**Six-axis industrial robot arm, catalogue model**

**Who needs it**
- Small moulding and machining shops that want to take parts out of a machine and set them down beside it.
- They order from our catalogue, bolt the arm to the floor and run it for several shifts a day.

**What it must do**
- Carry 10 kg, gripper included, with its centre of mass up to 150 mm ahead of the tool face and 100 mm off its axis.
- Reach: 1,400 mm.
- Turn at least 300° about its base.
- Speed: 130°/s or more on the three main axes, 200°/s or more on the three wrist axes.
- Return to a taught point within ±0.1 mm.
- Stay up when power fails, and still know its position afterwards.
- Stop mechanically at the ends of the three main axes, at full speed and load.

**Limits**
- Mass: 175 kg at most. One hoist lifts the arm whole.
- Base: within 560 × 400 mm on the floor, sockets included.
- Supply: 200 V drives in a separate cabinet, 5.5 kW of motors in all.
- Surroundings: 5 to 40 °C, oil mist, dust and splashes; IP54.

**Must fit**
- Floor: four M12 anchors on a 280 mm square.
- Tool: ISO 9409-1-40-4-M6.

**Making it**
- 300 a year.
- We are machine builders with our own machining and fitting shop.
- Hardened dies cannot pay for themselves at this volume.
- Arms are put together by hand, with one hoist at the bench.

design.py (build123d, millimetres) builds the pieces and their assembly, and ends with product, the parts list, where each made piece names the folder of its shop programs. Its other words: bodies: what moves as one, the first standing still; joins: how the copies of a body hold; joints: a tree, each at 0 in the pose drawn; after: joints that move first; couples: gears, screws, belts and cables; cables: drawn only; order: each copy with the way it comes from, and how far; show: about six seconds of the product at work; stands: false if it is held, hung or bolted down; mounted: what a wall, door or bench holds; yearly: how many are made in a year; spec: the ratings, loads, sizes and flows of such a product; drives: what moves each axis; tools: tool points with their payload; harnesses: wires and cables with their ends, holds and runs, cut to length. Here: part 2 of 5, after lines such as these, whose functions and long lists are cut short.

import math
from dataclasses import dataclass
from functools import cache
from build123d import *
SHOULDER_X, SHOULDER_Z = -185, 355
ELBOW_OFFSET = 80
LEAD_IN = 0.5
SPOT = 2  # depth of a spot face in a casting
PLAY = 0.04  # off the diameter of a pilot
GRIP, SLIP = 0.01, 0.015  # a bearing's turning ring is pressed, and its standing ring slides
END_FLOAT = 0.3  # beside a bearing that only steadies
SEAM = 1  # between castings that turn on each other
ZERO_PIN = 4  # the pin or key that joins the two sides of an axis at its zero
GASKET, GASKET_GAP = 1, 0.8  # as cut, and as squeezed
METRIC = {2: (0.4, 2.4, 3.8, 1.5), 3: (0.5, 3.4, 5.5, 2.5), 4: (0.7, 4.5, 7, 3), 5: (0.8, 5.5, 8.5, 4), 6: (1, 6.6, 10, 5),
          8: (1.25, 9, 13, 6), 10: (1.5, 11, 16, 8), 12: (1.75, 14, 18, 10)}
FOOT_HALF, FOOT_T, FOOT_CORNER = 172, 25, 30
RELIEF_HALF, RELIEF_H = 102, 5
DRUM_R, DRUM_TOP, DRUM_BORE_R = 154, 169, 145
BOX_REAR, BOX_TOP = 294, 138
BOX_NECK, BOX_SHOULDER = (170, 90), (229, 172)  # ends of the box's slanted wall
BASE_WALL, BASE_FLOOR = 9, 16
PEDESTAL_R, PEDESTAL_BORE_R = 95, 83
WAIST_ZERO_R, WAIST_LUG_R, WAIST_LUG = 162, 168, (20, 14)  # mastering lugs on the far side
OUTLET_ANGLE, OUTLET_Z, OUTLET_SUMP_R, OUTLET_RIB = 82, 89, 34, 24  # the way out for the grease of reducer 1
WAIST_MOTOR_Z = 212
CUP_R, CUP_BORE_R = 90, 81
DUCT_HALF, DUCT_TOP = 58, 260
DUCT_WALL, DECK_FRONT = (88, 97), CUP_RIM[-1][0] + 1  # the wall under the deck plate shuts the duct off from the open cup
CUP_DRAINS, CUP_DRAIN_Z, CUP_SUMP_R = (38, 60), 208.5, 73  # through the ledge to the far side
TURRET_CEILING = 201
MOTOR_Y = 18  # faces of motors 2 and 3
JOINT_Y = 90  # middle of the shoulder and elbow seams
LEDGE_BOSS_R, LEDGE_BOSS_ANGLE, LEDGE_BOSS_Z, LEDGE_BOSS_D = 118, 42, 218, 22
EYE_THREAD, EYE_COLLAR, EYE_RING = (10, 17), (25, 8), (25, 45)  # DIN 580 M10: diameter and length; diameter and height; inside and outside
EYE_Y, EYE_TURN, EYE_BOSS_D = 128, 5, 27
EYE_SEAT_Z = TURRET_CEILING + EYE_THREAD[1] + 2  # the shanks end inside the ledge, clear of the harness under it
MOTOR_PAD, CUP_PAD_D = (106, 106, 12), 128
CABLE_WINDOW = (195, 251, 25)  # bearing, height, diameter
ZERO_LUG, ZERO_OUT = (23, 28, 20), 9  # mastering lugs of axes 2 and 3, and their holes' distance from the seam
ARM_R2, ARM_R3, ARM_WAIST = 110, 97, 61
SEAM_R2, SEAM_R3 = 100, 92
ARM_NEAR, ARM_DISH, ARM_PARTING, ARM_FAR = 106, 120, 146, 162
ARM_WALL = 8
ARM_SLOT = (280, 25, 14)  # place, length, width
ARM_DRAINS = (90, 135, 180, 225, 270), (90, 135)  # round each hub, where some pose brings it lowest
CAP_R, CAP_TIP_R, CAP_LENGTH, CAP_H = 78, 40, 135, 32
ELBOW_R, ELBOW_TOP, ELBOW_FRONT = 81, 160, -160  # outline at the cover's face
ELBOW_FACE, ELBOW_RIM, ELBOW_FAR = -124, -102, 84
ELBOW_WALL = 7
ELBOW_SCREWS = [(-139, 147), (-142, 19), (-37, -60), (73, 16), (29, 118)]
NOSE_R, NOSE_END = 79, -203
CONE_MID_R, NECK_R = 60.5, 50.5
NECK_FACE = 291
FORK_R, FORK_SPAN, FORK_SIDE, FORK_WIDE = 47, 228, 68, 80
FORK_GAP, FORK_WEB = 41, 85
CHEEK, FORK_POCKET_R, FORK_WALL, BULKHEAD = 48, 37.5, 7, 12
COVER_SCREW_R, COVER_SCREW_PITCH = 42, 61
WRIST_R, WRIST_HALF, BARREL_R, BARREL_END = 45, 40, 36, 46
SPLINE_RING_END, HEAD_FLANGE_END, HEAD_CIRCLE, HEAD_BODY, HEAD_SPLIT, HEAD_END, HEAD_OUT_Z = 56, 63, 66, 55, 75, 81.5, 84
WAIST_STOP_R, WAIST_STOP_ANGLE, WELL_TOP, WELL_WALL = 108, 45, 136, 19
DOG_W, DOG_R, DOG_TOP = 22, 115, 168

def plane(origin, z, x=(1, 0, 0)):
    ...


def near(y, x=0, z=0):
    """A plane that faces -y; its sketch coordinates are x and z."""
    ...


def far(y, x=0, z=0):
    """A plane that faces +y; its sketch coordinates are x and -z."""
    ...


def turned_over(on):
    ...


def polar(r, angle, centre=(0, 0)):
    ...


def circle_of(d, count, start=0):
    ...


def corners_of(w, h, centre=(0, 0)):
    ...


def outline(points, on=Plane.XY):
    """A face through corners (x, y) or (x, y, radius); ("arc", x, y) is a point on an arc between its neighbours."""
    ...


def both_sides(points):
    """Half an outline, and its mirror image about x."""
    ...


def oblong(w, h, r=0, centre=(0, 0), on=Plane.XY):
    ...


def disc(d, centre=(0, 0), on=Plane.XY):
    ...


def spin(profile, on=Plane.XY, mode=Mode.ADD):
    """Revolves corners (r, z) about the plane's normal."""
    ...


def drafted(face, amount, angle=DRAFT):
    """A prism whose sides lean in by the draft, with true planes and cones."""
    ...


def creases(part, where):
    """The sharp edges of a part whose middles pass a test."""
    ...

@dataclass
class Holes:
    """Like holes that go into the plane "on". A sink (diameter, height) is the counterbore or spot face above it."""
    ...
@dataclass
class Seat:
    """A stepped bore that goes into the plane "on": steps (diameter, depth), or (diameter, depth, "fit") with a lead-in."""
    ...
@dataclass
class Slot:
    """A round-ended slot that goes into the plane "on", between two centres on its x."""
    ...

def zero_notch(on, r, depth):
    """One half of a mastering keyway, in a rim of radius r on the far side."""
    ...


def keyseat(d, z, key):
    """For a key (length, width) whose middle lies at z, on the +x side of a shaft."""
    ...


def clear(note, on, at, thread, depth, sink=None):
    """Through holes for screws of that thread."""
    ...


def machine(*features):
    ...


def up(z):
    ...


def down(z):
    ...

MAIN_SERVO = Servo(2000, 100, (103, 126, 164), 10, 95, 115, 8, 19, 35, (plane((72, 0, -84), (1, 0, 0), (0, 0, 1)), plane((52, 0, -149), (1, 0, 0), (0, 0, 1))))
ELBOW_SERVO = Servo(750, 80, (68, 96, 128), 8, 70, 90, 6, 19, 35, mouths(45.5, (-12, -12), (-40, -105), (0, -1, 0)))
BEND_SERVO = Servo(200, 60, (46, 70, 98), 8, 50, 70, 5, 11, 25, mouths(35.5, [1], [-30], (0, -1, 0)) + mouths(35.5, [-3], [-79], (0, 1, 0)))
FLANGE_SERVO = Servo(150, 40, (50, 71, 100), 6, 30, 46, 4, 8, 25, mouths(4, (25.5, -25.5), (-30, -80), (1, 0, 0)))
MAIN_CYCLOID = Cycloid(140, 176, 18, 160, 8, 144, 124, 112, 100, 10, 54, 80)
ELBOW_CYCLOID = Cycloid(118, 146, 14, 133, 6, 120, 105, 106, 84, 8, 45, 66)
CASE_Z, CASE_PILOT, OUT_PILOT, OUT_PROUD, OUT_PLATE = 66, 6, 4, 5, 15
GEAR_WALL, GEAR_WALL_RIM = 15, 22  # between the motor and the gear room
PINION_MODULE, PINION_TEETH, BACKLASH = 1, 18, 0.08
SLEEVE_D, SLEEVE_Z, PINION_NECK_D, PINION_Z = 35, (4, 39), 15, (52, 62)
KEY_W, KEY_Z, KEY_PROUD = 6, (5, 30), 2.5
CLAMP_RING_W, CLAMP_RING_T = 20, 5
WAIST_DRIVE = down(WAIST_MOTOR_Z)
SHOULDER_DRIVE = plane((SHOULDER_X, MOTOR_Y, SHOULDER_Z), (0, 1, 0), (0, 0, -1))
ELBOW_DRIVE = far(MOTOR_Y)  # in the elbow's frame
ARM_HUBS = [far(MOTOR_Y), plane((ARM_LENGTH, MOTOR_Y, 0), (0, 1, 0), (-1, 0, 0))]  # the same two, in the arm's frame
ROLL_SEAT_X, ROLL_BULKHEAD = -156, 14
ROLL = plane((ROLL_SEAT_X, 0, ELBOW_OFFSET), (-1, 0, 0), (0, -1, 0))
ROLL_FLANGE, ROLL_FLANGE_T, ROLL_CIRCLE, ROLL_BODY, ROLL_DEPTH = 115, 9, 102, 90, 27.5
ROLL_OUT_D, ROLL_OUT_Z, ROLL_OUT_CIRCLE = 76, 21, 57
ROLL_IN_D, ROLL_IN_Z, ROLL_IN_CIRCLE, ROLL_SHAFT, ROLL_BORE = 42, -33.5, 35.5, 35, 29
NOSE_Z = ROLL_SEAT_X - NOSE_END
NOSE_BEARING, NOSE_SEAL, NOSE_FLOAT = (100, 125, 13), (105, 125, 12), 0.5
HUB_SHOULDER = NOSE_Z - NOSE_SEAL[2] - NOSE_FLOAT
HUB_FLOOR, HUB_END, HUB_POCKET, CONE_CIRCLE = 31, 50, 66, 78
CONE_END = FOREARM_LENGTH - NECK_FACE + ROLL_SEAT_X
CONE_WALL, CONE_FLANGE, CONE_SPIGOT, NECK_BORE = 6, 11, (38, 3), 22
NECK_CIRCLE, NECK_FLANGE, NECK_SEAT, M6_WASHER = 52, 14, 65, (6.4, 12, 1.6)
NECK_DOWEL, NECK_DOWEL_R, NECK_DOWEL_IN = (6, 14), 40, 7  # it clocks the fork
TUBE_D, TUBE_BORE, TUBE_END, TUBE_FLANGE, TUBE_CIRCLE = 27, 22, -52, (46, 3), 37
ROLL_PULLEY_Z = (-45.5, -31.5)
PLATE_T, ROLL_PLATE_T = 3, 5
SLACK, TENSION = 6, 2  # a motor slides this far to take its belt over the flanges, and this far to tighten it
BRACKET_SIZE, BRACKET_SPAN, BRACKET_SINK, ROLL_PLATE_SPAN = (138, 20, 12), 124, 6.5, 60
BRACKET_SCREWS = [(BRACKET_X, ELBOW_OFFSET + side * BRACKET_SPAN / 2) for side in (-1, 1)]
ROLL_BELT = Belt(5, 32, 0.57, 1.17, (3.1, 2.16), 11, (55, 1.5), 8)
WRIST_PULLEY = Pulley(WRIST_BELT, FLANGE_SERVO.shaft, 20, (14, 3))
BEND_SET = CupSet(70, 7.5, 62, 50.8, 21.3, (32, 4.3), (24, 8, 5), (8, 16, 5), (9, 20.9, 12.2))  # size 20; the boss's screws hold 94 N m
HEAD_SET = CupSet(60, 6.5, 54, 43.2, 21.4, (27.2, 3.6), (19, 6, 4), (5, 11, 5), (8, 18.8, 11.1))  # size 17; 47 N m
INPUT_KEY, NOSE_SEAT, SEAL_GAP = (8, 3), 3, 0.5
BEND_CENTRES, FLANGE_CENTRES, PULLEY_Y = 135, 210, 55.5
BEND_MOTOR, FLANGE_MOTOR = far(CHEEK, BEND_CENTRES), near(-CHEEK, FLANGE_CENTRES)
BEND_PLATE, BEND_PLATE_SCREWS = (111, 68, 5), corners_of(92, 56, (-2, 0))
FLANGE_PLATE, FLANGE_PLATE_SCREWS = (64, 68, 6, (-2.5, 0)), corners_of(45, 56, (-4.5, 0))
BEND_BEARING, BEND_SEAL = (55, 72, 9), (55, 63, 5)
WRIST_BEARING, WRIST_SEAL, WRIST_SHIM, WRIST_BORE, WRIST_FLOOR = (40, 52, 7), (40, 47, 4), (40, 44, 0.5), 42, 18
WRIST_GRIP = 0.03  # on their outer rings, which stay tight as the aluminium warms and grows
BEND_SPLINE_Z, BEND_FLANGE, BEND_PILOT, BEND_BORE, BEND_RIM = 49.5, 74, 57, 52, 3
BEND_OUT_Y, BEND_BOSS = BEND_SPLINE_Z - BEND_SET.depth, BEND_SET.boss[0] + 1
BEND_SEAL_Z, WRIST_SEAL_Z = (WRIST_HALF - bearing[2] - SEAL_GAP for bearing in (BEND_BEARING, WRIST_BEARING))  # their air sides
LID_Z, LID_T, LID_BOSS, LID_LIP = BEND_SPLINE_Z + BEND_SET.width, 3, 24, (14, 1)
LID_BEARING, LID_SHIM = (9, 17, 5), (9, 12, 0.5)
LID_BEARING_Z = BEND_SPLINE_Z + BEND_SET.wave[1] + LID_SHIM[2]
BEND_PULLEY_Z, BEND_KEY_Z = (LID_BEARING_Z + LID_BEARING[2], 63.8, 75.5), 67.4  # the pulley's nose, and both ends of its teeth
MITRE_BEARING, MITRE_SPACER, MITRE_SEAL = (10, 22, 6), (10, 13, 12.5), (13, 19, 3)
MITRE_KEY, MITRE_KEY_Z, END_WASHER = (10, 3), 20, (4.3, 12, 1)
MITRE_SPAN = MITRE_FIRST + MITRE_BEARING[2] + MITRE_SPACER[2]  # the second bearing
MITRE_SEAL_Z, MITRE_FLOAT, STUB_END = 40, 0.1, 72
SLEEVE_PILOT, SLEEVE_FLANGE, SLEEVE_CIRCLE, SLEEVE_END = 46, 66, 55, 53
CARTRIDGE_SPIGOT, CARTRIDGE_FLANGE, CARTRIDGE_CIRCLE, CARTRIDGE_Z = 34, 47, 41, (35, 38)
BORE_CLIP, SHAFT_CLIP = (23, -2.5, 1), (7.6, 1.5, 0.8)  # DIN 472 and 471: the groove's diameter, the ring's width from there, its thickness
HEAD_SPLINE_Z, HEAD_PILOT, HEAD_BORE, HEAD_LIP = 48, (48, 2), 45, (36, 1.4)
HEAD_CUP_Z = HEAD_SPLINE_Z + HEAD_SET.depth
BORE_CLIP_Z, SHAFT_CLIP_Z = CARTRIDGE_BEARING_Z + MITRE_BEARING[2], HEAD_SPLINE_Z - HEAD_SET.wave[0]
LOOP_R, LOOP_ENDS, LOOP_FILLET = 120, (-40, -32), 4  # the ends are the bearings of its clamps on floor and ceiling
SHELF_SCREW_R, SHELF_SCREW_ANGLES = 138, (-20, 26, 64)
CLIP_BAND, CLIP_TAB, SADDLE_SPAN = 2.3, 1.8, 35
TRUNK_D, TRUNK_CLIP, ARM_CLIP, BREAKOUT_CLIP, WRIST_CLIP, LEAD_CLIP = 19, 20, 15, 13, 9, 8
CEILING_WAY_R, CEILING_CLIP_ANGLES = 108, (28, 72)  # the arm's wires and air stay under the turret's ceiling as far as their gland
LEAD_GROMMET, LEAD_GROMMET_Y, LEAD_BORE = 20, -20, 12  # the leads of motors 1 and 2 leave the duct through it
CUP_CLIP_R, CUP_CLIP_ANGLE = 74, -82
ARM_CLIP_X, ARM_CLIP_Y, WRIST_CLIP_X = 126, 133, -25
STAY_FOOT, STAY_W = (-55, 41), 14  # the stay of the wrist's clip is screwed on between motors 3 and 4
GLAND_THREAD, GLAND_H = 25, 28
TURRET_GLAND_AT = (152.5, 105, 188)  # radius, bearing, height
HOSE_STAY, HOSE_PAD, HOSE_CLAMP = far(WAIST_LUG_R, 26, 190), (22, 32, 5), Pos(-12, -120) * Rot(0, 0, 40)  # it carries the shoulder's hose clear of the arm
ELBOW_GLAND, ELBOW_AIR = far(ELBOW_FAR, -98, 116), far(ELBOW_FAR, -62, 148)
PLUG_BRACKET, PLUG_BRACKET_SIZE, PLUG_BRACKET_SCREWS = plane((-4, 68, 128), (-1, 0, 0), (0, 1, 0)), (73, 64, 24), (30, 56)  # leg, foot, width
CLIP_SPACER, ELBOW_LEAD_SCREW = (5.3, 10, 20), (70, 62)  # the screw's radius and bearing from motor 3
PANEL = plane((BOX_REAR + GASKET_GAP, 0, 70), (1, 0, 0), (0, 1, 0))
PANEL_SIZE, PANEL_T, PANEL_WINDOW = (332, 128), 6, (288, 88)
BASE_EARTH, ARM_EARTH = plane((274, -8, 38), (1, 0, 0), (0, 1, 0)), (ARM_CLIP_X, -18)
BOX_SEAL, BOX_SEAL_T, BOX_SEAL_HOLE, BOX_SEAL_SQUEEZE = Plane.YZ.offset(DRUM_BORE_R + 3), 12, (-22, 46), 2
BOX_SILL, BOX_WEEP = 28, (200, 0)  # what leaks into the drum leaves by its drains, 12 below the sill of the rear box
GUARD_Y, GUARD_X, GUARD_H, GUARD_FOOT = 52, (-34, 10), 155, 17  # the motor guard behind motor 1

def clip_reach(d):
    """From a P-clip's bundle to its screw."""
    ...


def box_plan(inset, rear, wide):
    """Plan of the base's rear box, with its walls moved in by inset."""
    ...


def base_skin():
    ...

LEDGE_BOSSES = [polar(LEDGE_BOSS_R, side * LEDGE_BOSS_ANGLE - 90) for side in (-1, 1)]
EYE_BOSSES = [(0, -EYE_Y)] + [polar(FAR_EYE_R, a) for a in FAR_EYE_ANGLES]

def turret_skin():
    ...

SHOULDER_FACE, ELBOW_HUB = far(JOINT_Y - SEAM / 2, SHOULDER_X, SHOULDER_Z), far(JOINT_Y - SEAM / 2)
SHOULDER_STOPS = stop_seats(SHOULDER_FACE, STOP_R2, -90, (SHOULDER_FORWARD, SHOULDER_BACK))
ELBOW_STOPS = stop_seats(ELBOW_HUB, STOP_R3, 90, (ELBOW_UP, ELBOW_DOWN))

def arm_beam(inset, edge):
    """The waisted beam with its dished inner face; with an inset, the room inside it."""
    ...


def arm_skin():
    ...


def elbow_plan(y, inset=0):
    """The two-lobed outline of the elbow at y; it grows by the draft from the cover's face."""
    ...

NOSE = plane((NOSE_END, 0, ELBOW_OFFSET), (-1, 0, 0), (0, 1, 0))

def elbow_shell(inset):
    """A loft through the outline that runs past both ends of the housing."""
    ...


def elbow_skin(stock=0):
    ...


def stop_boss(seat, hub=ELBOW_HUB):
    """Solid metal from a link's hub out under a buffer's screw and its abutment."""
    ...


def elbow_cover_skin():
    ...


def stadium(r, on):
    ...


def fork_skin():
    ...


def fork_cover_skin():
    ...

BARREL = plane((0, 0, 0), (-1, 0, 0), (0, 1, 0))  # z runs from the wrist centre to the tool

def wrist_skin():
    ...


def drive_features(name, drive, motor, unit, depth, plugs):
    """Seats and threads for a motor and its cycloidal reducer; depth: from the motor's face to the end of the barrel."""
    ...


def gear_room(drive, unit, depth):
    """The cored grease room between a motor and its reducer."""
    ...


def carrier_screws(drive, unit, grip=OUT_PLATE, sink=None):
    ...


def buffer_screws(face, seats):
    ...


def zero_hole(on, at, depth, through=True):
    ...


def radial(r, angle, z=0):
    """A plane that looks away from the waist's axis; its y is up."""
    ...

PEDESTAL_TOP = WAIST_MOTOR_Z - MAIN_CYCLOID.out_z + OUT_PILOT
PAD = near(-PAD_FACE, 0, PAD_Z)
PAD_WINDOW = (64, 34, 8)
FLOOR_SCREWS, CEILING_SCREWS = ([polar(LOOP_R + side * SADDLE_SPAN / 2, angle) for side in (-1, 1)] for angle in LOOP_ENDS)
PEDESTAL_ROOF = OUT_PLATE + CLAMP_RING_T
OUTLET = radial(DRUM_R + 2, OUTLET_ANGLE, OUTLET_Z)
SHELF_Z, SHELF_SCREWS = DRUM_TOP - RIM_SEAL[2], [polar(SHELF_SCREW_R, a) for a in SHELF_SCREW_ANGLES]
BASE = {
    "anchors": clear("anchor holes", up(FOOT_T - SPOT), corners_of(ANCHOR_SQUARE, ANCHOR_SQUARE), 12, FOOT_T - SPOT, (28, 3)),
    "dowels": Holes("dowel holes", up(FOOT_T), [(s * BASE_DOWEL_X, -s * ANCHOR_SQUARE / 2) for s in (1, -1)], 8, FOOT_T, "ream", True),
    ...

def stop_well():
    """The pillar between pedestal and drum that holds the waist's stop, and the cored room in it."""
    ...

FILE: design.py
@cache
def base_room():
    """The ring in which the harness rolls, the rear box and their windows."""
    pillar, well = stop_well()
    with BuildPart() as room:
        extrude(outline(box_plan(BASE_WALL + 2, BOX_REAR - 15, FOOT_HALF - BASE_WALL - 2), up(BASE_FLOOR)), BOX_TOP - BASE_WALL - BASE_FLOOR)
        fillet(creases(room.part, lambda p: p.X > PEDESTAL_R + 5), 5)
        spin([(0, PEDESTAL_TOP), (PEDESTAL_R, PEDESTAL_TOP), (PEDESTAL_R, BASE_FLOOR, 4), (DRUM_BORE_R, BASE_FLOOR, LOOP_FILLET),
              (DRUM_BORE_R, DRUM_TOP + 5), (0, DRUM_TOP + 5)])
        extrude(oblong(2 * BOX_NECK[1], 2 * BOX_SILL, on=BOX_SEAL.offset(-2)), BOX_SEAL_T + 4, mode=Mode.SUBTRACT)
        add(pillar, mode=Mode.SUBTRACT)
        add(well)
        extrude(disc(OUTLET_RIB, on=OUTLET), PEDESTAL_BORE_R - DRUM_R, mode=Mode.SUBTRACT)
        for angle in SHELF_SCREW_ANGLES:
            extrude(Rot(0, 0, angle) * oblong(28, 14, 6, (SHELF_SCREW_R + 7, 0), up(SHELF_Z)), -16, mode=Mode.SUBTRACT)
        extrude(oblong(*PANEL_WINDOW, 10, on=PANEL.offset(5)), -22)
        extrude(oblong(*PAD_WINDOW, on=PAD.offset(5)), -28)
        extrude(oblong(16, 40, 7, (0, -12), BASE_EARTH.offset(SPOT)), -18, mode=Mode.SUBTRACT)
    return room.part


@cache
def base_outside():
    """The skin with the reliefs of its underside and the hollow of the pedestal."""
    with BuildPart() as base:
        add(base_skin())
        for w, h, x in ((2 * RELIEF_HALF, 3 * FOOT_HALF, 0), (3 * FOOT_HALF, 2 * RELIEF_HALF, -20)):
            add(drafted(oblong(w, h, 20, (x, 0)), RELIEF_H, 20), mode=Mode.SUBTRACT)
        roof = PEDESTAL_TOP - OUT_PILOT - PEDESTAL_ROOF - SPOT
        spin([(0, 0), (PEDESTAL_BORE_R + 3, 0), (PEDESTAL_BORE_R, roof, 8), (0, roof)], mode=Mode.SUBTRACT)
    return base.part


def make_base():
    with BuildPart() as base:
        add(base_outside())
        add(base_room(), mode=Mode.SUBTRACT)
        machine(*BASE.values())
    return base.part


WAIST_CASE_Z = WAIST_MOTOR_Z - CASE_Z
TURRET_HUB_R, CUP_FLOOR = MAIN_CYCLOID.flange_d / 2 + 5, WAIST_MOTOR_Z - 1
DECK_SCREWS = corners_of(50, 2 * DUCT_HALF - 14, (107, 0))
GUARD_SCREWS = [(x, GUARD_Y + GUARD_FOOT - 5.5) for x in (GUARD_X[0] + 12, GUARD_X[1] - 8)]
WINDOW = plane((*polar(CUP_R + 3, CABLE_WINDOW[0]), CABLE_WINDOW[1]), (*polar(1, CABLE_WINDOW[0]), 0), (0, 0, 1))
DECK, TURRET_GLAND = up(DUCT_TOP - GASKET_GAP), radial(*TURRET_GLAND_AT)
LEAD_NOTCH = Plane(origin=(0, LEAD_GROMMET_Y, DECK.origin.Z))
CEILING = down(TURRET_CEILING)


def overhead(places):
    """Places in the plan, as a plane that looks down sees them."""
    return [(x, -y) for x, y in places]


TURRET = {
    **drive_features("waist", WAIST_DRIVE, MAIN_SERVO, MAIN_CYCLOID, CASE_Z, (70, 180)),
    **drive_features("shoulder", SHOULDER_DRIVE, MAIN_SERVO, MAIN_CYCLOID, JOINT_Y - SEAM / 2 - MOTOR_Y, (0, 270)),
    "stops": buffer_screws(SHOULDER_FACE, SHOULDER_STOPS),
    # The robot is lifted on all three eyes, each ring in the plane of its leg, by a sling with padded legs of 1.5 m, within 15 degrees of upright.
    # Transport pose: no tool, waist at zero, shoulder 60 degrees back from upright, elbow 70 down from square, forearm rolled 90.
    "eyes": Holes("eye bolts", up(EYE_SEAT_Z), EYE_BOSSES, EYE_THREAD[0], EYE_SEAT_Z - TURRET_CEILING, "tap", True, (EYE_BOSS_D + 1, SPOT + 1)),
    # set screws close the spare threads, which take a user's brackets and are no lifting points
    "bosses": Holes("spare threads", up(LEDGE_BOSS_Z), LEDGE_BOSSES, 8, LEDGE_BOSS_Z - TURRET_CEILING, "tap", True),
    "notch": Slot("notch for the lead grommet", LEAD_NOTCH, (DUCT_WALL[0] - 2, DUCT_WALL[1] + 2), LEAD_GROMMET, LEAD_GROMMET),
    "deck": Holes("deck screws", DECK, DECK_SCREWS, 4, 9, "tap"),
    "guard": Holes("motor guard screws", up(CUP_FLOOR), GUARD_SCREWS, 4, 8, "tap"),
    "saddle": Holes("trunk clip", CEILING, overhead(CEILING_SCREWS), 4, 8, "tap"),
    "clips": Holes("ceiling clips", CEILING, overhead(polar(CEILING_WAY_R + clip_reach(ARM_CLIP), a) for a in CEILING_CLIP_ANGLES), 5, 8, "tap"),
    "cup clip": Holes("lead clip", up(DUCT_TOP), [polar(CUP_CLIP_R, CUP_CLIP_ANGLE)], 5, 8, "tap"),
    "gland": Holes("conduit gland", TURRET_GLAND, [(0, 0)], GLAND_THREAD, 12, "tap", True, (38, 2), 1.5),
    "stay": Holes("hose stay", HOSE_STAY, [(0, -10), (0, 10)], 5, 9, "tap"),
    "sumps": Holes("sumps of the cup", up(CUP_FLOOR), [polar(CUP_SUMP_R, a) for a in CUP_DRAINS], 10, 5),
    **{f"cup drain {a}": Holes("drain of the cup", radial(DRUM_R, a, CUP_DRAIN_Z), [(0, 0)], 6.8, DRUM_R - CUP_SUMP_R) for a in CUP_DRAINS},
    "waist zero": zero_hole(down(DRUM_TOP + SEAM), (0, -WAIST_ZERO_R), WAIST_LUG[1] + 1),
    "shoulder zero": zero_hole(SHOULDER_FACE, (0, -SEAM_R2 - ZERO_OUT), ZERO_LUG[2]),
    "drain": Holes("drain of the ring", near(MOTOR_Y + 1), [(-163, 207)], 8, GEAR_WALL_RIM, through=True, sink=(8, 8)),
}


def stop_dog():
    """A block on the turret's hub; it runs out below the waist's cable loop."""
    root = TURRET_HUB_R - 8
    side = [(root, WAIST_CASE_Z), (DOG_R, WAIST_CASE_Z), (DOG_R, DOG_TOP, 4), (root, DOG_TOP + 10)]
    return Rot(0, 0, WAIST_STOP_ANGLE + 180) * Solid.extrude(outline(side, near(-DOG_W / 2)), (0, DOG_W, 0))


@cache
def turret_outside():
    """The skin with the hub for reducer 1, its dog, the pad of the hose's stay and the pocket under the shoulder."""
    with BuildPart() as turret:
        add(turret_skin())
        extrude(disc(2 * TURRET_HUB_R, on=up(WAIST_CASE_Z)), DRUM_TOP + 2 * SEAM - WAIST_CASE_Z)
        add(stop_dog())
        add(drafted(oblong(*HOSE_PAD, on=HOSE_STAY), -24, -2))
        pocket = [polar(SEAM_R2 + 2, 85), ("arc", *polar(SEAM_R2 + 2, 70)), polar(SEAM_R2 + 2, 55), (56, 128), (38, 156), (12, 152)]
        add(drafted(outline(pocket, SHOULDER_FACE), MOTOR_Y + GEAR_WALL - JOINT_Y, 2), mode=Mode.SUBTRACT)
    return turret.part


@cache
def turret_rooms():
    """The cup with the cable duct and the ring under the ledge; the two gear rooms."""
    with BuildPart() as cables:
        extrude(oblong(DRUM_R, 2 * DUCT_HALF - 28, centre=(DRUM_R / 2, 0), on=up(CUP_FLOOR)), DUCT_TOP + 30 - CUP_FLOOR)
        spin([(0, 0), (DRUM_BORE_R - 5, 0), (DRUM_BORE_R - 5, SHOULDER_Z), (0, SHOULDER_Z)], mode=Mode.INTERSECT)
        with BuildPart():
            extrude(oblong(DRUM_R, 2 * DUCT_HALF - 28, centre=(DRUM_R / 2, 0), on=up(TURRET_CEILING - 10)), 30)
            spin([(TURRET_HUB_R + 5, 0), (DRUM_BORE_R - 5, 0), (DRUM_BORE_R - 5, SHOULDER_Z), (TURRET_HUB_R + 5, SHOULDER_Z)], mode=Mode.INTERSECT)
        spin([(TURRET_HUB_R, DRUM_TOP - 5), (DRUM_BORE_R, DRUM_TOP - 5), (DRUM_BORE_R, TURRET_CEILING, LOOP_FILLET), (TURRET_HUB_R, TURRET_CEILING, 4)])
        add(stop_dog(), mode=Mode.SUBTRACT)
        extrude(oblong(2 * DUCT_HALF, DUCT_TOP - TURRET_CEILING, 0, (0, (DUCT_TOP + TURRET_CEILING) / 2), Plane.YZ.offset(DUCT_WALL[0])),
                DUCT_WALL[1] - DUCT_WALL[0], mode=Mode.SUBTRACT)
        spin([(0, CUP_FLOOR), (CUP_BORE_R, CUP_FLOOR, 3), (CUP_BORE_R, SHOULDER_Z + 10), (0, SHOULDER_Z + 10)])
        extrude(up(WAIST_MOTOR_Z) * (oblong(*MOTOR_PAD) & disc(CUP_PAD_D)), -2, mode=Mode.SUBTRACT)
        extrude(Rot(0, 0, CUP_CLIP_ANGLE) * oblong(22, 15, 7, (CUP_CLIP_R + 4, 0), TURRET["cup clip"].on), CUP_FLOOR - DUCT_TOP - 1, mode=Mode.SUBTRACT)
        extrude(disc(CABLE_WINDOW[2], on=WINDOW), -16)
    with BuildPart() as waist:
        gear_room(WAIST_DRIVE, MAIN_CYCLOID, CASE_Z + 10)
    with BuildPart() as shoulder:
        gear_room(SHOULDER_DRIVE, MAIN_CYCLOID, CASE_Z + 15)
    return cables.part, waist.part, shoulder.part


def make_turret():
    with BuildPart() as turret:
        add(turret_outside())
        for room in turret_rooms():
            add(room, mode=Mode.SUBTRACT)
        extrude(oblong(DRUM_R, 2 * CUP_R, 0, (DECK_FRONT - 1 + DRUM_R / 2, 0), DECK), SPOT, mode=Mode.SUBTRACT)
        machine(*TURRET.values())
    return turret.part


def cap_plan(inset, on=Plane.XY):
    """The drop shape of an arm cover, about its hub."""
    a = math.degrees(math.acos((CAP_R - CAP_TIP_R) / CAP_LENGTH))
    big, tip = CAP_R - inset, CAP_TIP_R - inset
    return outline([polar(big, a), ("arc", -big, 0), polar(big, -a), polar(tip, -a, (CAP_LENGTH, 0)), ("arc", CAP_LENGTH + tip, 0), polar(tip, a, (CAP_LENGTH, 0))], on)


CAP_SEATS = [hub.offset(ARM_FAR + 1 - MOTOR_Y) for hub in ARM_HUBS]
CAP_SCREWS = [polar(CAP_R - 5, a) for a in (-145, -75, 75, 145)] + [polar(CAP_TIP_R - 5, a, (CAP_LENGTH, 0)) for a in (-55, 55)]
CAP_FLANGE, CAP_RIM, CAP_WALL = 6, 16, 5


def hub_seat(hub, unit):
    mouth = JOINT_Y + SEAM / 2 - MOTOR_Y
    heads = CASE_Z + unit.flange_t + unit.screw + 2
    return Seat("carrier seat", turned_over(hub.offset(mouth)),
                [(unit.flange_d + 4, heads - mouth), (unit.body + 4, unit.out_z - OUT_PILOT - mouth), (unit.out_d, unit.out_z - mouth, "fit")])


SUMP = (60, 6)  # the grease pocket in the middle of each hub
UPPER_ARM = {"earth": Holes("earth screw", ARM_HUBS[1].offset(ARM_CLIP_Y - MOTOR_Y), [ARM_EARTH], 5, 8, "tap")}
for name, hub, seat, unit in zip(("shoulder", "elbow"), ARM_HUBS, CAP_SEATS, (MAIN_CYCLOID, ELBOW_CYCLOID)):
    UPPER_ARM[f"{name} seat"] = hub_seat(hub, unit)
    UPPER_ARM[f"{name} carrier"] = carrier_screws(hub, unit)
    UPPER_ARM[f"{name} grease"] = Holes("grease outlet", hub.offset(unit.out_z + OUT_PLATE + SPOT), [(0, 0)], 8, OUT_PLATE + SPOT - SUMP[1], "tap", True, fine=1)
    UPPER_ARM[f"{name} cover"] = Holes("cover screws", seat, CAP_SCREWS, 4, ARM_WALL + 1, "tap", True)
    UPPER_ARM[f"{name} clip"] = Holes("cable clip", hub.offset(ARM_CLIP_Y - MOTOR_Y), [(ARM_CLIP_X, clip_reach(ARM_CLIP))], 5, 8, "tap")
for name, seam in (("shoulder", SEAM_R2), ("elbow", SEAM_R3)):
    UPPER_ARM[f"{name} zero"] = Slot("mastering groove", UPPER_ARM[f"{name} seat"].on, (seam - 6, seam + 16), ZERO_PIN, 3)
for name, hub, r, angles in zip(("shoulder", "elbow"), ARM_HUBS, (ARM_R2, ARM_R3), ARM_DRAINS):
    UPPER_ARM[f"{name} drains"] = Holes("drains", hub.offset(ARM_FAR - MOTOR_Y), [polar(r - ARM_WALL - 3.5, a) for a in angles], 6, ARM_WALL + 4, through=True)


def clamp_seat(unit):
    """Inner and outer diameter of the face under a clamp ring."""
    return unit.out_circle - CLAMP_RING_W - 4, unit.out_circle + CLAMP_RING_W + 1


@cache
def arm_room():
    """The hollow of the beam, open to both covers and to the slot."""
    with BuildPart() as room:
        add(arm_beam(ARM_WALL, 4))
        for hub, seat, unit in zip(ARM_HUBS, CAP_SEATS, (MAIN_CYCLOID, ELBOW_CYCLOID)):
            extrude(cap_plan(CAP_RIM, seat.offset(5)), -ARM_WALL - 8)
            shelf, plate = CASE_Z + unit.flange_t + unit.screw + 11, unit.out_z + OUT_PLATE + SPOT
            spin([(0, 0), (unit.flange_d / 2 + 24, 0), (unit.flange_d / 2 + 24, shelf, 5), (unit.body / 2 + 11, shelf, 4),
                  (unit.body / 2 + 11, plate - 10, 4), (unit.out_d / 2, plate), (0, plate)], hub, Mode.SUBTRACT)
            add(drafted(disc(18, (ARM_CLIP_X, clip_reach(ARM_CLIP)), hub.offset(ARM_CLIP_Y - MOTOR_Y)), -25, -3), mode=Mode.SUBTRACT)
        add(drafted(disc(16, ARM_EARTH, UPPER_ARM["earth"].on), -25, -3), mode=Mode.SUBTRACT)
        extrude(oblong(*ARM_SLOT[1:], ARM_SLOT[2] / 2, on=near(ARM_DISH - 2, ARM_SLOT[0])), -ARM_WALL - 6)
    return room.part


@cache
def arm_outside():
    with BuildPart() as arm:
        add(arm_skin())
        for seat in CAP_SEATS:
            add(drafted(cap_plan(0, seat), -2, -5))  # pads for the covers
        for hub, unit in zip(ARM_HUBS, (MAIN_CYCLOID, ELBOW_CYCLOID)):
            floor = unit.out_z + SUMP[1]
            spin([(0, CASE_Z), (SUMP[0] / 2 + 2, CASE_Z), (SUMP[0] / 2, floor, 4), (0, floor)], hub, Mode.SUBTRACT)
    return arm.part


def make_upper_arm():
    with BuildPart() as arm:
        add(arm_outside())
        add(arm_room(), mode=Mode.SUBTRACT)
        machine(*UPPER_ARM.values())
        for hub, unit in zip(ARM_HUBS, (MAIN_CYCLOID, ELBOW_CYCLOID)):
            inner, outer = clamp_seat(unit)
            extrude(hub.offset(unit.out_z + OUT_PLATE) * (disc(outer) - disc(inner)), SPOT, mode=Mode.SUBTRACT)
    return arm.part


ARM_COVER = {
    "screws": clear("cover screws", up(CAP_FLANGE), CAP_SCREWS, 4, CAP_FLANGE),
    "gland": Holes("conduit gland", up(CAP_H), [(0, 0)], GLAND_THREAD, CAP_WALL + 3, "tap", True, fine=1.5),
}


def arm_cover_room():
    with BuildPart() as room:
        add(drafted(cap_plan(CAP_RIM), CAP_H - CAP_WALL, 3))
        fillet(room.faces().sort_by(Axis.Z)[-1].edges(), 14 - CAP_WALL)
        add(drafted(disc(42, on=down(CAP_H - CAP_WALL)), 3, 30), mode=Mode.SUBTRACT)
    return room.part


@cache
def arm_cover_casting():
    with BuildPart() as cover:
        add(drafted(cap_plan(CAP_RIM - CAP_WALL), CAP_H, 3))
        fillet(cover.faces().sort_by(Axis.Z)[-1].edges(), 14)
        add(drafted(cap_plan(0), CAP_FLANGE, 3))
        fillet(cover.faces().filter_by(Plane.XY).group_by(Axis.Z)[1][0].inner_wires()[0].edges(), 2)
        add(arm_cover_room(), mode=Mode.SUBTRACT)
    return cover.part


def make_arm_cover():
    with BuildPart() as cover:
        add(arm_cover_casting())
        machine(*ARM_COVER.values())
    return cover.part


ELBOW_MOUTH = near(ELBOW_RIM + GASKET_GAP)
WRIST_CLIP_Y = WRIST_CLIP / 2 + CLIP_BAND
WRIST_CLIP_SCREW, STAY_SEAT = (WRIST_CLIP_X, ELBOW_OFFSET - clip_reach(WRIST_CLIP)), near(WRIST_CLIP_Y + PLATE_T)
ELBOW_PAD_D, PLUG_PAD = 118, near(PLUG_BRACKET.origin.Y, PLUG_BRACKET.origin.X, PLUG_BRACKET.origin.Z)

ELBOW_HOUSING = {
    **drive_features("elbow", ELBOW_DRIVE, ELBOW_SERVO, ELBOW_CYCLOID, JOINT_Y - SEAM / 2 - MOTOR_Y, (180, 270)),
    "nose": Seat("seal, bearing and reducer seats", ROLL.offset(NOSE_Z),
                 [(NOSE_BEARING[1] + SLIP, NOSE_BEARING[2] + NOSE_SEAL[2] + 2 * NOSE_FLOAT, "fit"), (ROLL_FLANGE + 3, NOSE_Z),
                  (ROLL_BODY, NOSE_Z + ROLL_DEPTH + 2, "fit")]),
    "roll": Holes("reducer screws", ROLL, circle_of(ROLL_CIRCLE, 12), 4, 9, "tap"),
    "bracket": Holes("motor bracket screws", ELBOW_MOUTH, BRACKET_SCREWS, 6, 12.5, "tap"),
    "cover": Holes("cover screws", ELBOW_MOUTH, ELBOW_SCREWS, 4, 10, "tap"),
    "stops": buffer_screws(ELBOW_HUB, ELBOW_STOPS),
    "clip": Holes("clip stay", STAY_SEAT, [STAY_FOOT], 5, 9, "tap"),
    "lead clip": Holes("lead clip", near(MOTOR_Y + 1), [polar(*ELBOW_LEAD_SCREW)], 5, 8, "tap"),
    "plug bracket": Holes("plug bracket", PLUG_PAD, [(-x, 0) for x in PLUG_BRACKET_SCREWS], 5, 9.5, "tap"),
    "gland": Holes("conduit gland", ELBOW_GLAND, [(0, 0)], GLAND_THREAD, ELBOW_WALL, "tap", True, fine=1.5),
    "air": Holes("air outlet", ELBOW_AIR, [(0, 0)], 14, ELBOW_WALL, "tap", True, fine=1),
    "user": Holes("user threads", near(6 - NOSE_R), [(-177, ELBOW_OFFSET + z) for z in (-26, 26)], 4, 7, "tap", sink=(8, 12)),
    "elbow zero": zero_hole(ELBOW_HUB, (0, SEAM_R3 + ZERO_OUT), ZERO_LUG[2]),
    "roll zero": zero_notch(NOSE, NOSE_R, 6),
}


@cache
def elbow_rooms():
    """The motor room with its bulkhead and bosses, and the gear room."""
    with BuildPart() as motors:
        add(elbow_shell(ELBOW_WALL))
        split(bisect_by=near(ELBOW_FAR - ELBOW_WALL))
        spin([(0, 0), (ELBOW_PAD_D / 2, 0), (ELBOW_PAD_D / 2, 1), (ELBOW_R + 3, 1), (ELBOW_R + 3, CASE_Z), (0, CASE_Z)], ELBOW_DRIVE, Mode.SUBTRACT)
        extrude(disc(2 * NOSE_R - 22, on=ROLL.offset(-ROLL_BULKHEAD)), NOSE_Z, mode=Mode.SUBTRACT)
        extrude(disc(ROLL_BODY - 6, on=ROLL.offset(-ROLL_DEPTH - 5)), NOSE_Z + ROLL_DEPTH + 10)
        extrude(disc(STAY_W + 2, STAY_FOOT, STAY_SEAT), -MOTOR_Y, mode=Mode.SUBTRACT)
        _, foot, width = PLUG_BRACKET_SIZE
        extrude(oblong(foot, width, 5, (-foot / 2, 0), PLUG_PAD), PLUG_PAD.origin.Y - ELBOW_FAR, mode=Mode.SUBTRACT)
        for seat in ELBOW_STOPS:
            add(stop_boss(seat), mode=Mode.SUBTRACT)
        for at in ELBOW_SCREWS:
            extrude(disc(17, at, ELBOW_MOUTH.offset(3)), -21, mode=Mode.SUBTRACT)
        for x, z in BRACKET_SCREWS:
            extrude(oblong(BRACKET_SIZE[1], 50, 7, (x, z + math.copysign(17, z - ELBOW_OFFSET)), ELBOW_MOUTH.offset(3)), -23, mode=Mode.SUBTRACT)
    with BuildPart() as gears:
        gear_room(ELBOW_DRIVE, ELBOW_CYCLOID, CASE_Z + 15)
    return motors.part, gears.part


def make_elbow_housing():
    with BuildPart() as elbow:
        add(elbow_skin())
        for room in elbow_rooms():
            add(room, mode=Mode.SUBTRACT)
        machine(*ELBOW_HOUSING.values())
    return elbow.part


ELBOW_COVER = {"screws": clear("cover screws", near(ELBOW_FACE + 5.5), ELBOW_SCREWS, 4, ELBOW_RIM - ELBOW_FACE - 5.5, (8, 6))}


@cache
def elbow_cover_casting():
    depth = ELBOW_RIM - ELBOW_FACE - 5
    with BuildPart() as cover:
        add(elbow_cover_skin())
        with BuildPart(mode=Mode.SUBTRACT) as room:
            add(drafted(elbow_plan(ELBOW_RIM, ELBOW_WALL - 1), depth, 3))
            fillet(room.faces().sort_by(Axis.Y)[0].edges(), 3)
        for at in ELBOW_SCREWS:
            add(drafted(disc(15, at, near(ELBOW_RIM)), depth + 1, -3) & elbow_cover_skin())
    return cover.part


def make_elbow_cover():
    with BuildPart() as cover:
        add(elbow_cover_casting())
        machine(*ELBOW_COVER.values())
    return cover.part


CONE_SCREWS = circle_of(CONE_CIRCLE, 8, 22.5)
CONE = {
    "screws": clear("hub screws and their access holes", up(HUB_END + CONE_FLANGE - SPOT), CONE_SCREWS, 5, CONE_FLANGE - SPOT,
                    (10, CONE_END - HUB_END - CONE_FLANGE + SPOT)),
    "fork": Holes("fork screws", up(CONE_END), circle_of(NECK_CIRCLE, 8), 6, NECK_FLANGE, "tap", True),
    "dowel": Holes("dowel", up(CONE_END), [(0, NECK_DOWEL_R)], NECK_DOWEL[0], NECK_DOWEL_IN, "ream"),
    "zero": zero_notch(plane((0, 0, NOSE_Z + SEAM), (0, 0, -1), (-1, 0, 0)), NOSE_R, 6),
}


def cone_flank(inset, low, high):
    """The cone's hollow flank between two heights, as an arc."""
    start = NOSE_Z + SEAM

    def r(z):
        t = (z - start) / (CONE_END - start)
        return NOSE_R * (1 - t) * (1 - 2 * t) + CONE_MID_R * 4 * t * (1 - t) + NECK_R * t * (2 * t - 1) - inset

    return [(r(low), low), ("arc", r((low + high) / 2), (low + high) / 2), (r(high), high)]


CONE_BORE = 56


def cone_room():
    """The cored hollow between the two flanges, with a fillet at each."""
    low, high, r = HUB_END + CONE_FLANGE, CONE_END - NECK_FLANGE, 4
    wide, middle, narrow = cone_flank(CONE_WALL, low + 1.3 * r, high - r)
    return [(wide[0] - r, low), ("arc", *polar(r, -35, (wide[0] - r, low + r))), wide, middle, narrow,
            ("arc", *polar(r, 45, (narrow[0] - r, high - r))), (narrow[0] - r, high)]


def cone_profile():
    start, top, seat = NOSE_Z + SEAM, CONE_END + CONE_SPIGOT[1], (NOSE_SEAL[0] + PLAY) / 2
    spigot = (CONE_SPIGOT[0] - PLAY) / 2
    return [(CONE_BORE / 2, HUB_END), (seat, HUB_END), (seat, start + LEAD_IN), (seat + LEAD_IN, start), *cone_flank(0, start, CONE_END),
            (spigot, CONE_END), (spigot, top - LEAD_IN), (spigot - LEAD_IN, top), (NECK_BORE / 2, top), (NECK_BORE / 2, CONE_END - NECK_FLANGE),
            *cone_room()[::-1], (CONE_BORE / 2, HUB_END + CONE_FLANGE)]


def make_forearm_cone():
    with BuildPart() as cone:
        spin(cone_profile())
        machine(*CONE.values())
    return cone.part


COVER_SCREWS = [(FORK_SPAN / 2 + k * COVER_SCREW_PITCH, side * (COVER_SCREW_R - 0.5)) for k in range(-2, 3) for side in (-1, 1)]
COVER_SCREWS += [(-COVER_SCREW_R, 0), (FORK_SPAN + COVER_SCREW_R, 0)]
FORK_SIDES = [near(GASKET_GAP - FORK_SIDE), far(FORK_SIDE - GASKET_GAP)]
NECK = plane((NECK_FACE, 0, 0), (1, 0, 0), (0, 1, 0))
WEB = plane((FORK_WEB, 0, 0), (-1, 0, 0), (0, 1, 0))
WEB_HOLE, WEB_SEAT = NECK_SEAT, (73, 6)
FORK = {
    "neck": Seat("pilot bore", NECK, [(CONE_SPIGOT[0], BULKHEAD + SPOT + 1, "fit")]),
    "web": Seat("driver access", WEB.offset(WEB_SEAT[1]), [WEB_SEAT, (WEB_HOLE, WEB_SEAT[1] + FORK_WALL)]),
    "washer seat": Seat("seat of the washers", turned_over(NECK.offset(-BULKHEAD - SPOT)), [(NECK_SEAT, SPOT)]),
    "cone": clear("cone screws", turned_over(NECK.offset(-BULKHEAD)), CONE["fork"].at, 6, BULKHEAD),
    "dowel": Holes("dowel", NECK, [(0, NECK_DOWEL_R)], NECK_DOWEL[0], NECK_DOWEL[1] - NECK_DOWEL_IN + 1, "ream"),
    "zero": Slot("mastering notch", BARREL.offset(FORK_R), (FORK_GAP - 3, FORK_GAP + 5), ZERO_PIN, 5),
    "bend seat": Seat("seat of reducer 5", far(CHEEK), [(BEND_PILOT, CHEEK - FORK_GAP, "fit")]),
    "bend": Holes("reducer screws", far(CHEEK), BEND_SET.holes, 3, CHEEK - FORK_GAP, "tap", True),
    "sleeve seat": Seat("seat of the sleeve", near(-CHEEK), [(SLEEVE_PILOT, CHEEK - FORK_GAP, "fit")]),
    "sleeve": Holes("sleeve screws", near(-CHEEK), circle_of(SLEEVE_CIRCLE, 4, 45), 4, CHEEK - FORK_GAP, "tap", True),
    "bend plate": Holes("motor plate screws", BEND_MOTOR, BEND_PLATE_SCREWS, 4, 9, "tap"),
    "flange plate": Holes("motor plate screws", FLANGE_MOTOR, FLANGE_PLATE_SCREWS, 4, CHEEK - FORK_GAP, "tap", True),
    "near cover": Holes("cover screws", FORK_SIDES[0], COVER_SCREWS, 3, 8, "tap"),
    "far cover": Holes("cover screws", FORK_SIDES[1], COVER_SCREWS, 3, 8, "tap"),
}


def fork_windows(stock=0):
    """The milled windows of the near and of the far cheek, which leave each motor 2 all round over its whole travel."""
    r, gap = 6 - stock, 2 - stock
    five, six, sockets = BEND_SERVO.frame / 2 + gap, FLANGE_SERVO.frame / 2 + gap, FORK_POCKET_R - 4 - stock
    span = lambda half, rear, on: oblong(half + SLACK + rear, 2 * half, r, ((rear - half - SLACK) / 2, 0), on)
    way_in = both_sides([(six + TENSION, six, r), (3 - stock, six), (3 - stock, sockets, r), (stock - 20, sockets, r), (stock - 20, six), (-six - SLACK, six, r)])
    # behind motor 6 a ratchet reaches the neck's screws, so the wrist comes off whole
    end = FORK_SPAN - FLANGE_CENTRES
    hatch = both_sides([(end, sockets), (stock - 19, sockets, r), (stock - 19, six), (-six - SLACK, six, r)]) + [("arc", end + sockets, 0)]
    return ([span(five, five + TENSION, near(-CHEEK, BEND_CENTRES)), outline(way_in, FLANGE_MOTOR)],
            [span(five, five + SLACK, BEND_MOTOR), outline(hatch, far(CHEEK, FLANGE_CENTRES))])


@cache
def fork_room(stock=0):
    """The motor room, the two belt rooms and the windows between them."""
    inside = FORK_R - FORK_WALL
    with BuildPart() as room:
        extrude(outline([(FORK_WEB + FORK_WALL, -inside, 4), (FORK_SPAN, -inside), ("arc", FORK_SPAN + inside, 0), (FORK_SPAN, inside),
                         (FORK_WEB + FORK_WALL, inside, 4)], near(0)), FORK_GAP, both=True)
        spin([(0, FORK_SPAN), (inside - 2, FORK_SPAN), (inside - 2, NECK_FACE - BULKHEAD - SPOT, 5), (0, NECK_FACE - BULKHEAD - SPOT)], Plane.YZ)
        for side in (near(-CHEEK), far(CHEEK)):
            extrude(stadium(FORK_POCKET_R, side), FORK_SIDE - CHEEK + 5)
        for windows in fork_windows(stock):
            extrude(windows, FORK_GAP - CHEEK)
    return room.part


def make_fork():
    with BuildPart() as fork:
        add(fork_skin())
        for side in FORK_SIDES:
            split(bisect_by=side, keep=Keep.BOTTOM)
        add(fork_room(), mode=Mode.SUBTRACT)
        machine(*FORK.values())
    return fork.part


FORK_COVER = {"screws": clear("cover screws", up(8.5), COVER_SCREWS, 3, 8.5, (6.5, 4))}


@cache
def fork_cover_casting():
    with BuildPart() as cover:
        add(fork_cover_skin())
        with BuildPart(mode=Mode.SUBTRACT) as room:
            add(drafted(stadium(FORK_POCKET_R, Plane.XY), FORK_WIDE - FORK_SIDE - 3.5, 5))
            fillet(room.faces().sort_by(Axis.Z)[-1].edges(), 3)
    return cover.part


def make_fork_cover():
    with BuildPart() as cover:
        add(fork_cover_casting())
        machine(*FORK_COVER.values())
    return cover.part


WRIST_BODY = {
    "output seat": Seat("far bearing, seal and nose bearing", far(WRIST_HALF),
                        [(BEND_BEARING[1] - WRIST_GRIP, BEND_BEARING[2], "fit"), (BEND_SEAL[1], WRIST_HALF - BEND_OUT_Y, "fit"),
                         (BEND_SET.nose[1] - GRIP, WRIST_HALF - BEND_OUT_Y + NOSE_SEAT, "fit")]),
    "bearing seat": Seat("near bearing, seal and gear room", near(-WRIST_HALF),
                         [(WRIST_BEARING[1] - WRIST_GRIP, WRIST_BEARING[2], "fit"), (WRIST_SEAL[1], WRIST_HALF - WRIST_SEAL_Z + WRIST_SEAL[2], "fit"),
                          (WRIST_BORE, WRIST_HALF + WRIST_FLOOR)]),
    "cartridge seat": Seat("circular spline and cartridge", BARREL.offset(BARREL_END),
                           [(HEAD_SET.outside, BARREL_END - CARTRIDGE_Z[1], "fit"), (CARTRIDGE_FLANGE + 1, BARREL_END - CARTRIDGE_Z[0]),
                            (CARTRIDGE_SPIGOT, BARREL_END - 5, "fit")]),
    "nose": Holes("datum bore", far(BEND_OUT_Y), [(0, 0)], 12, BEND_OUT_Y - WRIST_FLOOR, "ream", True),  # it lines up the seats of the two sides
    "output": Holes("output screws", far(BEND_OUT_Y), BEND_SET.out_holes, BEND_SET.boss_screws[2], BEND_OUT_Y - WRIST_FLOOR, "tap", True),
    "cartridge": Holes("cartridge screws", BARREL.offset(CARTRIDGE_Z[0]), circle_of(CARTRIDGE_CIRCLE, 4, 45), 3, 8, "tap"),
    "head": Holes("screws of reducer 6", BARREL.offset(BARREL_END), circle_of(HEAD_CIRCLE, 8, 22.5), 3, 8.8, "tap"),
    "grease": Holes("grease port", down(-30), [(-4, -11)], 8, 12, "tap", True, (18, 9), 1),
    "vent": Holes("grease outlet", up(30), [(-4, -11)], 8, 12, "tap", True, (18, 9), 1),
    "zero": zero_notch(plane((0, WRIST_HALF, 0), (0, 1, 0), (-1, 0, 0)), WRIST_R, 3.5),
}


def make_wrist_body():
    with BuildPart() as wrist:
        add(wrist_skin())
        machine(*WRIST_BODY.values())
        extrude(far(BEND_SEAL_Z - BEND_SEAL[2]) * (disc(BEND_SEAL[1]) - disc(BEND_BOSS)), BEND_SEAL[2], mode=Mode.SUBTRACT)
    return wrist.part


# ================================================================ turned pieces
def flank_angle(r, module, teeth, backlash):
    """Half the angle, in radians, that an involute tooth takes up at the radius r."""
    involute = lambda a: math.tan(a) - a
    pressure = math.radians(20)
    base = module * teeth / 2 * math.cos(pressure)
    return (math.pi / 2 - backlash / module) / teeth + involute(pressure) - involute(math.acos(min(base / r, 1)))


def spur(module, teeth, on, phase=0):
    """The outline of an involute gear with a tooth at the angle phase."""
    pitch = module * teeth / 2
    root, tip = pitch - 1.25 * module, pitch + module
    foot = max(root, pitch * math.cos(math.radians(20)))
    points = []
    for k in range(teeth):
        at = lambda r, side: polar(r, phase + 360 * k / teeth + side * math.degrees(flank_angle(r, module, teeth, BACKLASH)))
        points += [at(root, -1), at(foot, -1), ("arc", *at(pitch, -1)), at(tip, -1), at(tip, 1), ("arc", *at(pitch, 1)), at(foot, 1), at(root, 1)]
    return outline(points, on)


KEYWAY_TO = MAIN_SERVO.shaft / 2 + KEY_PROUD + 0.3
SLEEVE_TAPER = 5.7  # clears the hob
CHIP_ROOM = (13, 4)  # the groove behind the blind keyway: radius, width


def pinion_profile(stock=0, head=PINION_NECK_D):
    """With stock, as it is turned for grinding; head is the diameter from which the teeth are cut."""
    r, bore, floor, hole = SLEEVE_D / 2 + stock, MAIN_SERVO.shaft / 2 - stock, MAIN_SERVO.shaft_length, METRIC[6][1] / 2
    (start, end), top = SLEEVE_Z, PINION_Z[1]
    return [(bore, start + LEAD_IN + stock), (bore + LEAD_IN + stock, start), (r - LEAD_IN - stock, start), (r, start + LEAD_IN + stock), (r, end - SLEEVE_TAPER - stock),
            (r - SLEEVE_TAPER - stock, end), (head / 2, end), (head / 2, top), (hole, top), (hole, floor), (bore, floor)]


def make_pinion():
    """A sleeve on the motor's shaft with the seal's track, and the teeth beyond the shaft's end."""
    floor, (low, high) = MAIN_SERVO.shaft_length, PINION_Z
    with BuildPart() as pinion:
        spin(pinion_profile())
        extrude(spur(PINION_MODULE, PINION_TEETH, up(low)), high - low)
        extrude(disc(METRIC[6][1]), high, mode=Mode.SUBTRACT)
        extrude(disc(2 * CHIP_ROOM[0], on=down(floor)), CHIP_ROOM[1], mode=Mode.SUBTRACT)
        extrude(oblong(KEYWAY_TO, KEY_W, centre=(KEYWAY_TO / 2, 0)), floor - 1, mode=Mode.SUBTRACT)
    return pinion.part


ROLL_HUB = {
    "reducer": clear("reducer screws", up(HUB_FLOOR), circle_of(ROLL_OUT_CIRCLE, 12), 4, HUB_FLOOR - ROLL_OUT_Z),
    "cone": Holes("cone screws", up(HUB_END), CONE_SCREWS, 5, 13, "tap"),
    "tube": Holes("guard tube screws", up(HUB_FLOOR), circle_of(TUBE_CIRCLE, 3, 15), 3, HUB_FLOOR - ROLL_OUT_Z - 2, "tap", True),
}
HUB_RELIEF = (44, 2)  # clears the end of the reducer's input shaft


def roll_hub_profile():
    seat, track, bore, relief = NOSE_BEARING[0] / 2 + GRIP, NOSE_SEAL[0] / 2, TUBE_D / 2 + 0.1, ROLL_OUT_Z + HUB_RELIEF[1]
    return [(bore, relief), (HUB_RELIEF[0] / 2, relief), (HUB_RELIEF[0] / 2, ROLL_OUT_Z), (seat - LEAD_IN, ROLL_OUT_Z), (seat, ROLL_OUT_Z + LEAD_IN),
            (seat, HUB_SHOULDER), (track, HUB_SHOULDER), (track, HUB_END - LEAD_IN), (track - LEAD_IN, HUB_END),
            (HUB_POCKET / 2, HUB_END), (HUB_POCKET / 2, HUB_FLOOR), (bore, HUB_FLOOR)]


def make_roll_hub():
    """The hollow shaft of axis 4: the nose's bearing, pressed to its shoulder, centres it on the reducer; the seal runs on its track."""
    with BuildPart() as hub:
        spin(roll_hub_profile())
        machine(*ROLL_HUB.values())
    return hub.part


GUARD_TUBE = {"screws": clear("flange screws", up(HUB_FLOOR + TUBE_FLANGE[1]), ROLL_HUB["tube"].at, 3, TUBE_FLANGE[1])}


def guard_tube_profile():
    top, bore = HUB_FLOOR + TUBE_FLANGE[1], TUBE_BORE / 2
    return [(bore, TUBE_END + 1.5), (bore + 1.5, TUBE_END), (TUBE_D / 2, TUBE_END), (TUBE_D / 2, HUB_FLOOR), (TUBE_FLANGE[0] / 2, HUB_FLOOR),
            (TUBE_FLANGE[0] / 2, top), (bore + 1.5, top), (bore, top - 1.5)]


def make_guard_tube():
    """Keeps the wrist's wires off the spinning bore of reducer 4."""
    with BuildPart() as tube:
        spin(guard_tube_profile())
        machine(*GUARD_TUBE.values())
    return tube.part


def grooves(belt, z, height):
    """The grooves of a timing pulley."""
    width, depth = belt.groove
    with BuildPart() as cutters:
        with BuildSketch(up(z)):
            with PolarLocations(belt.r - belt.land, belt.teeth, 90 + 180 / belt.teeth):
                SlotOverall(2 * depth, width)
        extrude(amount=height)
    return cutters.part


ROLL_PULLEY = {"screws": clear("input screws", down(ROLL_PULLEY_Z[0]), circle_of(ROLL_IN_CIRCLE, 6), 3, ROLL_IN_Z - ROLL_PULLEY_Z[0])}


def roll_pulley_profile():
    (low, high), r, pilot = ROLL_PULLEY_Z, ROLL_BELT.r - ROLL_BELT.land, ROLL_IN_D / 2
    return [(ROLL_BORE / 2, low), (r, low), (r, high), (pilot + LEAD_IN, high), (pilot, high - LEAD_IN), (pilot, ROLL_IN_Z), (ROLL_BORE / 2, ROLL_IN_Z)]


def make_roll_pulley():
    """HTD 5M, 32 teeth, open for the guard tube."""
    low, high = ROLL_PULLEY_Z
    with BuildPart() as pulley:
        spin(roll_pulley_profile())
        add(grooves(ROLL_BELT, low, high - low), mode=Mode.SUBTRACT)
        machine(*ROLL_PULLEY.values())
    return pulley.part


MITRE_SHAFT_START, MITRE_COLLAR_D, MITRE_HUB_D = 12, 13, 22
COLLAR_Z = MITRE_SPAN + MITRE_BEARING[2]
MITRE_SHAFT = {
    "gear key": keyseat(MITRE_BEARING[0], MITRE_KEY_Z, MITRE_KEY),
    "gear end": Holes("end screw of the gear", down(MITRE_SHAFT_START), [(0, 0)], 4, 8, "tap"),
    "hub key": WRIST_PULLEY.seat(PULLEY_Y),
}
FLANGE_INPUT = {**MITRE_SHAFT, "hub key": keyseat(HEAD_SET.hub[0], SHAFT_CLIP_Z - HEAD_SET.hub[2] / 2, INPUT_KEY)}
BEND_INPUT = {
    "hub key": keyseat(BEND_SET.hub[0], BEND_SPLINE_Z + sum(BEND_SET.wave) / 2, INPUT_KEY),
    "pulley key": keyseat(BEND_SET.hub[0], BEND_KEY_Z, INPUT_KEY),
    "pulley end": Holes("end screw of the pulley", up(STUB_END), [(0, 0)], 4, 8, "tap"),
}


def turned(profile, features):
    with BuildPart() as piece:
        spin(profile)
        machine(*features.values())
    return piece.part


def gear_end(collar):
    """A shaft from its mitre gear's end to the collar against which the end screw clamps gear, shims and inner rings."""
    r = (MITRE_BEARING[0] + GRIP) / 2
    return [(0, MITRE_SHAFT_START), (r - LEAD_IN, MITRE_SHAFT_START), (r, MITRE_SHAFT_START + LEAD_IN), (r, collar), (MITRE_COLLAR_D / 2, collar)]


def mitre_shaft_profile():
    stub = (WRIST_PULLEY.bore - PLAY / 2) / 2
    return [*gear_end(COLLAR_Z), (MITRE_COLLAR_D / 2, PULLEY_Y), (stub, PULLEY_Y), (stub, STUB_END - LEAD_IN), (stub - LEAD_IN, STUB_END), (0, STUB_END)]


def make_mitre_shaft():
    return turned(mitre_shaft_profile(), MITRE_SHAFT)


def clip_groove(clip, z):
    """Both sides of a circlip's groove."""
    return z, z + clip[2] + 0.1


def flange_input_profile():
    seat, nose, neck = (HEAD_SET.hub[0] - SLIP) / 2, (HEAD_SET.nose[0] - SLIP) / 2, HEAD_SET.nose[0] / 2 + 1
    collar, seat_end, end = HEAD_SPLINE_Z - HEAD_SET.wave[1], SHAFT_CLIP_Z + 2.5, HEAD_CUP_Z + NOSE_SEAT - END_FLOAT
    return [*gear_end(BORE_CLIP_Z), (MITRE_COLLAR_D / 2, collar), (seat, collar), (seat, seat_end), (neck, seat_end + 1), (neck, end - HEAD_SET.nose[2]),
            (nose, end - HEAD_SET.nose[2]), (nose, end - LEAD_IN), (nose - LEAD_IN, end), (0, end)]


def make_flange_input_shaft():
    """From the second mitre gear through the wave generator of reducer 6 to its nose bearing."""
    low, high = clip_groove(SHAFT_CLIP, SHAFT_CLIP_Z)
    with BuildPart() as shaft:
        spin(flange_input_profile())
        extrude(up(low) * (disc(MITRE_COLLAR_D) - disc(SHAFT_CLIP[0])), high - low, mode=Mode.SUBTRACT)
        machine(*FLANGE_INPUT.values())
    return shaft.part


def bend_input_profile():
    seat, nose, neck = (BEND_SET.hub[0] - SLIP) / 2, (BEND_SET.nose[0] - SLIP) / 2, BEND_SET.nose[0] / 2 + 1
    shoulder, collar = BEND_OUT_Y - NOSE_SEAT + BEND_SET.nose[2], BEND_SPLINE_Z + BEND_SET.wave[0]
    start = shoulder - BEND_SET.nose[2]
    return [(0, start), (nose - LEAD_IN, start), (nose, start + LEAD_IN), (nose, shoulder), (neck, shoulder), (neck, collar - 4.5), (MITRE_COLLAR_D / 2, collar - 3),
            (MITRE_COLLAR_D / 2, collar), (seat, collar), (seat, STUB_END - LEAD_IN), (seat - LEAD_IN, STUB_END), (0, STUB_END)]


def make_bend_reducer_input():
    """Its end screw clamps pulley, inner ring, shim and wave generator against the collar."""
    return turned(bend_input_profile(), BEND_INPUT)


BEND_HOUSING = {"screws": clear("reducer screws", up(BEND_SPLINE_Z), BEND_SET.holes, 3, BEND_SPLINE_Z - CHEEK)}
BEND_LID = {"screws": clear("reducer screws", up(LID_Z + LID_T), BEND_SET.holes, 3, LID_T)}


def bend_housing_profile():
    r, pilot, spline = (BEND_BEARING[0] - SLIP) / 2, (BEND_PILOT - PLAY) / 2, BEND_SET.outside / 2
    start, top = BEND_SEAL_Z - BEND_SEAL[2] + SEAL_GAP, BEND_SPLINE_Z + BEND_RIM
    return [(BEND_BORE / 2, start), (r - LEAD_IN, start), (r, start + LEAD_IN), (r, WRIST_HALF), (pilot, WRIST_HALF), (pilot, CHEEK), (BEND_FLANGE / 2, CHEEK),
            (BEND_FLANGE / 2, top), (spline + LEAD_IN, top), (spline, top - LEAD_IN), (spline, BEND_SPLINE_Z), (BEND_BORE / 2, BEND_SPLINE_Z)]


def make_bend_reducer_housing():
    """The far trunnion of axis 5: it centres the circular spline, and the cup reaches through it to the wrist body."""
    return turned(bend_housing_profile(), BEND_HOUSING)


def bend_lid_profile():
    seat, lip, spline = LID_BEARING[1] / 2, LID_LIP[0] / 2, BEND_SET.outside / 2
    low, relief, floor = LID_Z - BEND_RIM, LID_BEARING_Z + 0.5, LID_BEARING_Z + LID_BEARING[2] + MITRE_FLOAT
    return [(spline + LEAD_IN, low), (BEND_FLANGE / 2, low), (BEND_FLANGE / 2, LID_Z + LID_T), (LID_BOSS / 2, LID_Z + LID_T), (LID_BOSS / 2, floor + LID_LIP[1]),
            (lip, floor + LID_LIP[1]), (lip, floor), (seat, floor), (seat, relief + LEAD_IN), (seat + LEAD_IN, relief), (BEND_BORE / 2, relief),
            (BEND_BORE / 2, LID_Z), (spline, LID_Z), (spline, low + LEAD_IN)]


def make_bend_reducer_lid():
    """Shuts the grease in, and its bearing takes the belt's pull."""
    return turned(bend_lid_profile(), BEND_LID)


BEARING_LAND_D = MITRE_SEAL[1]  # the shoulder of the mitre gears' bearings; in the sleeve it holds the seal
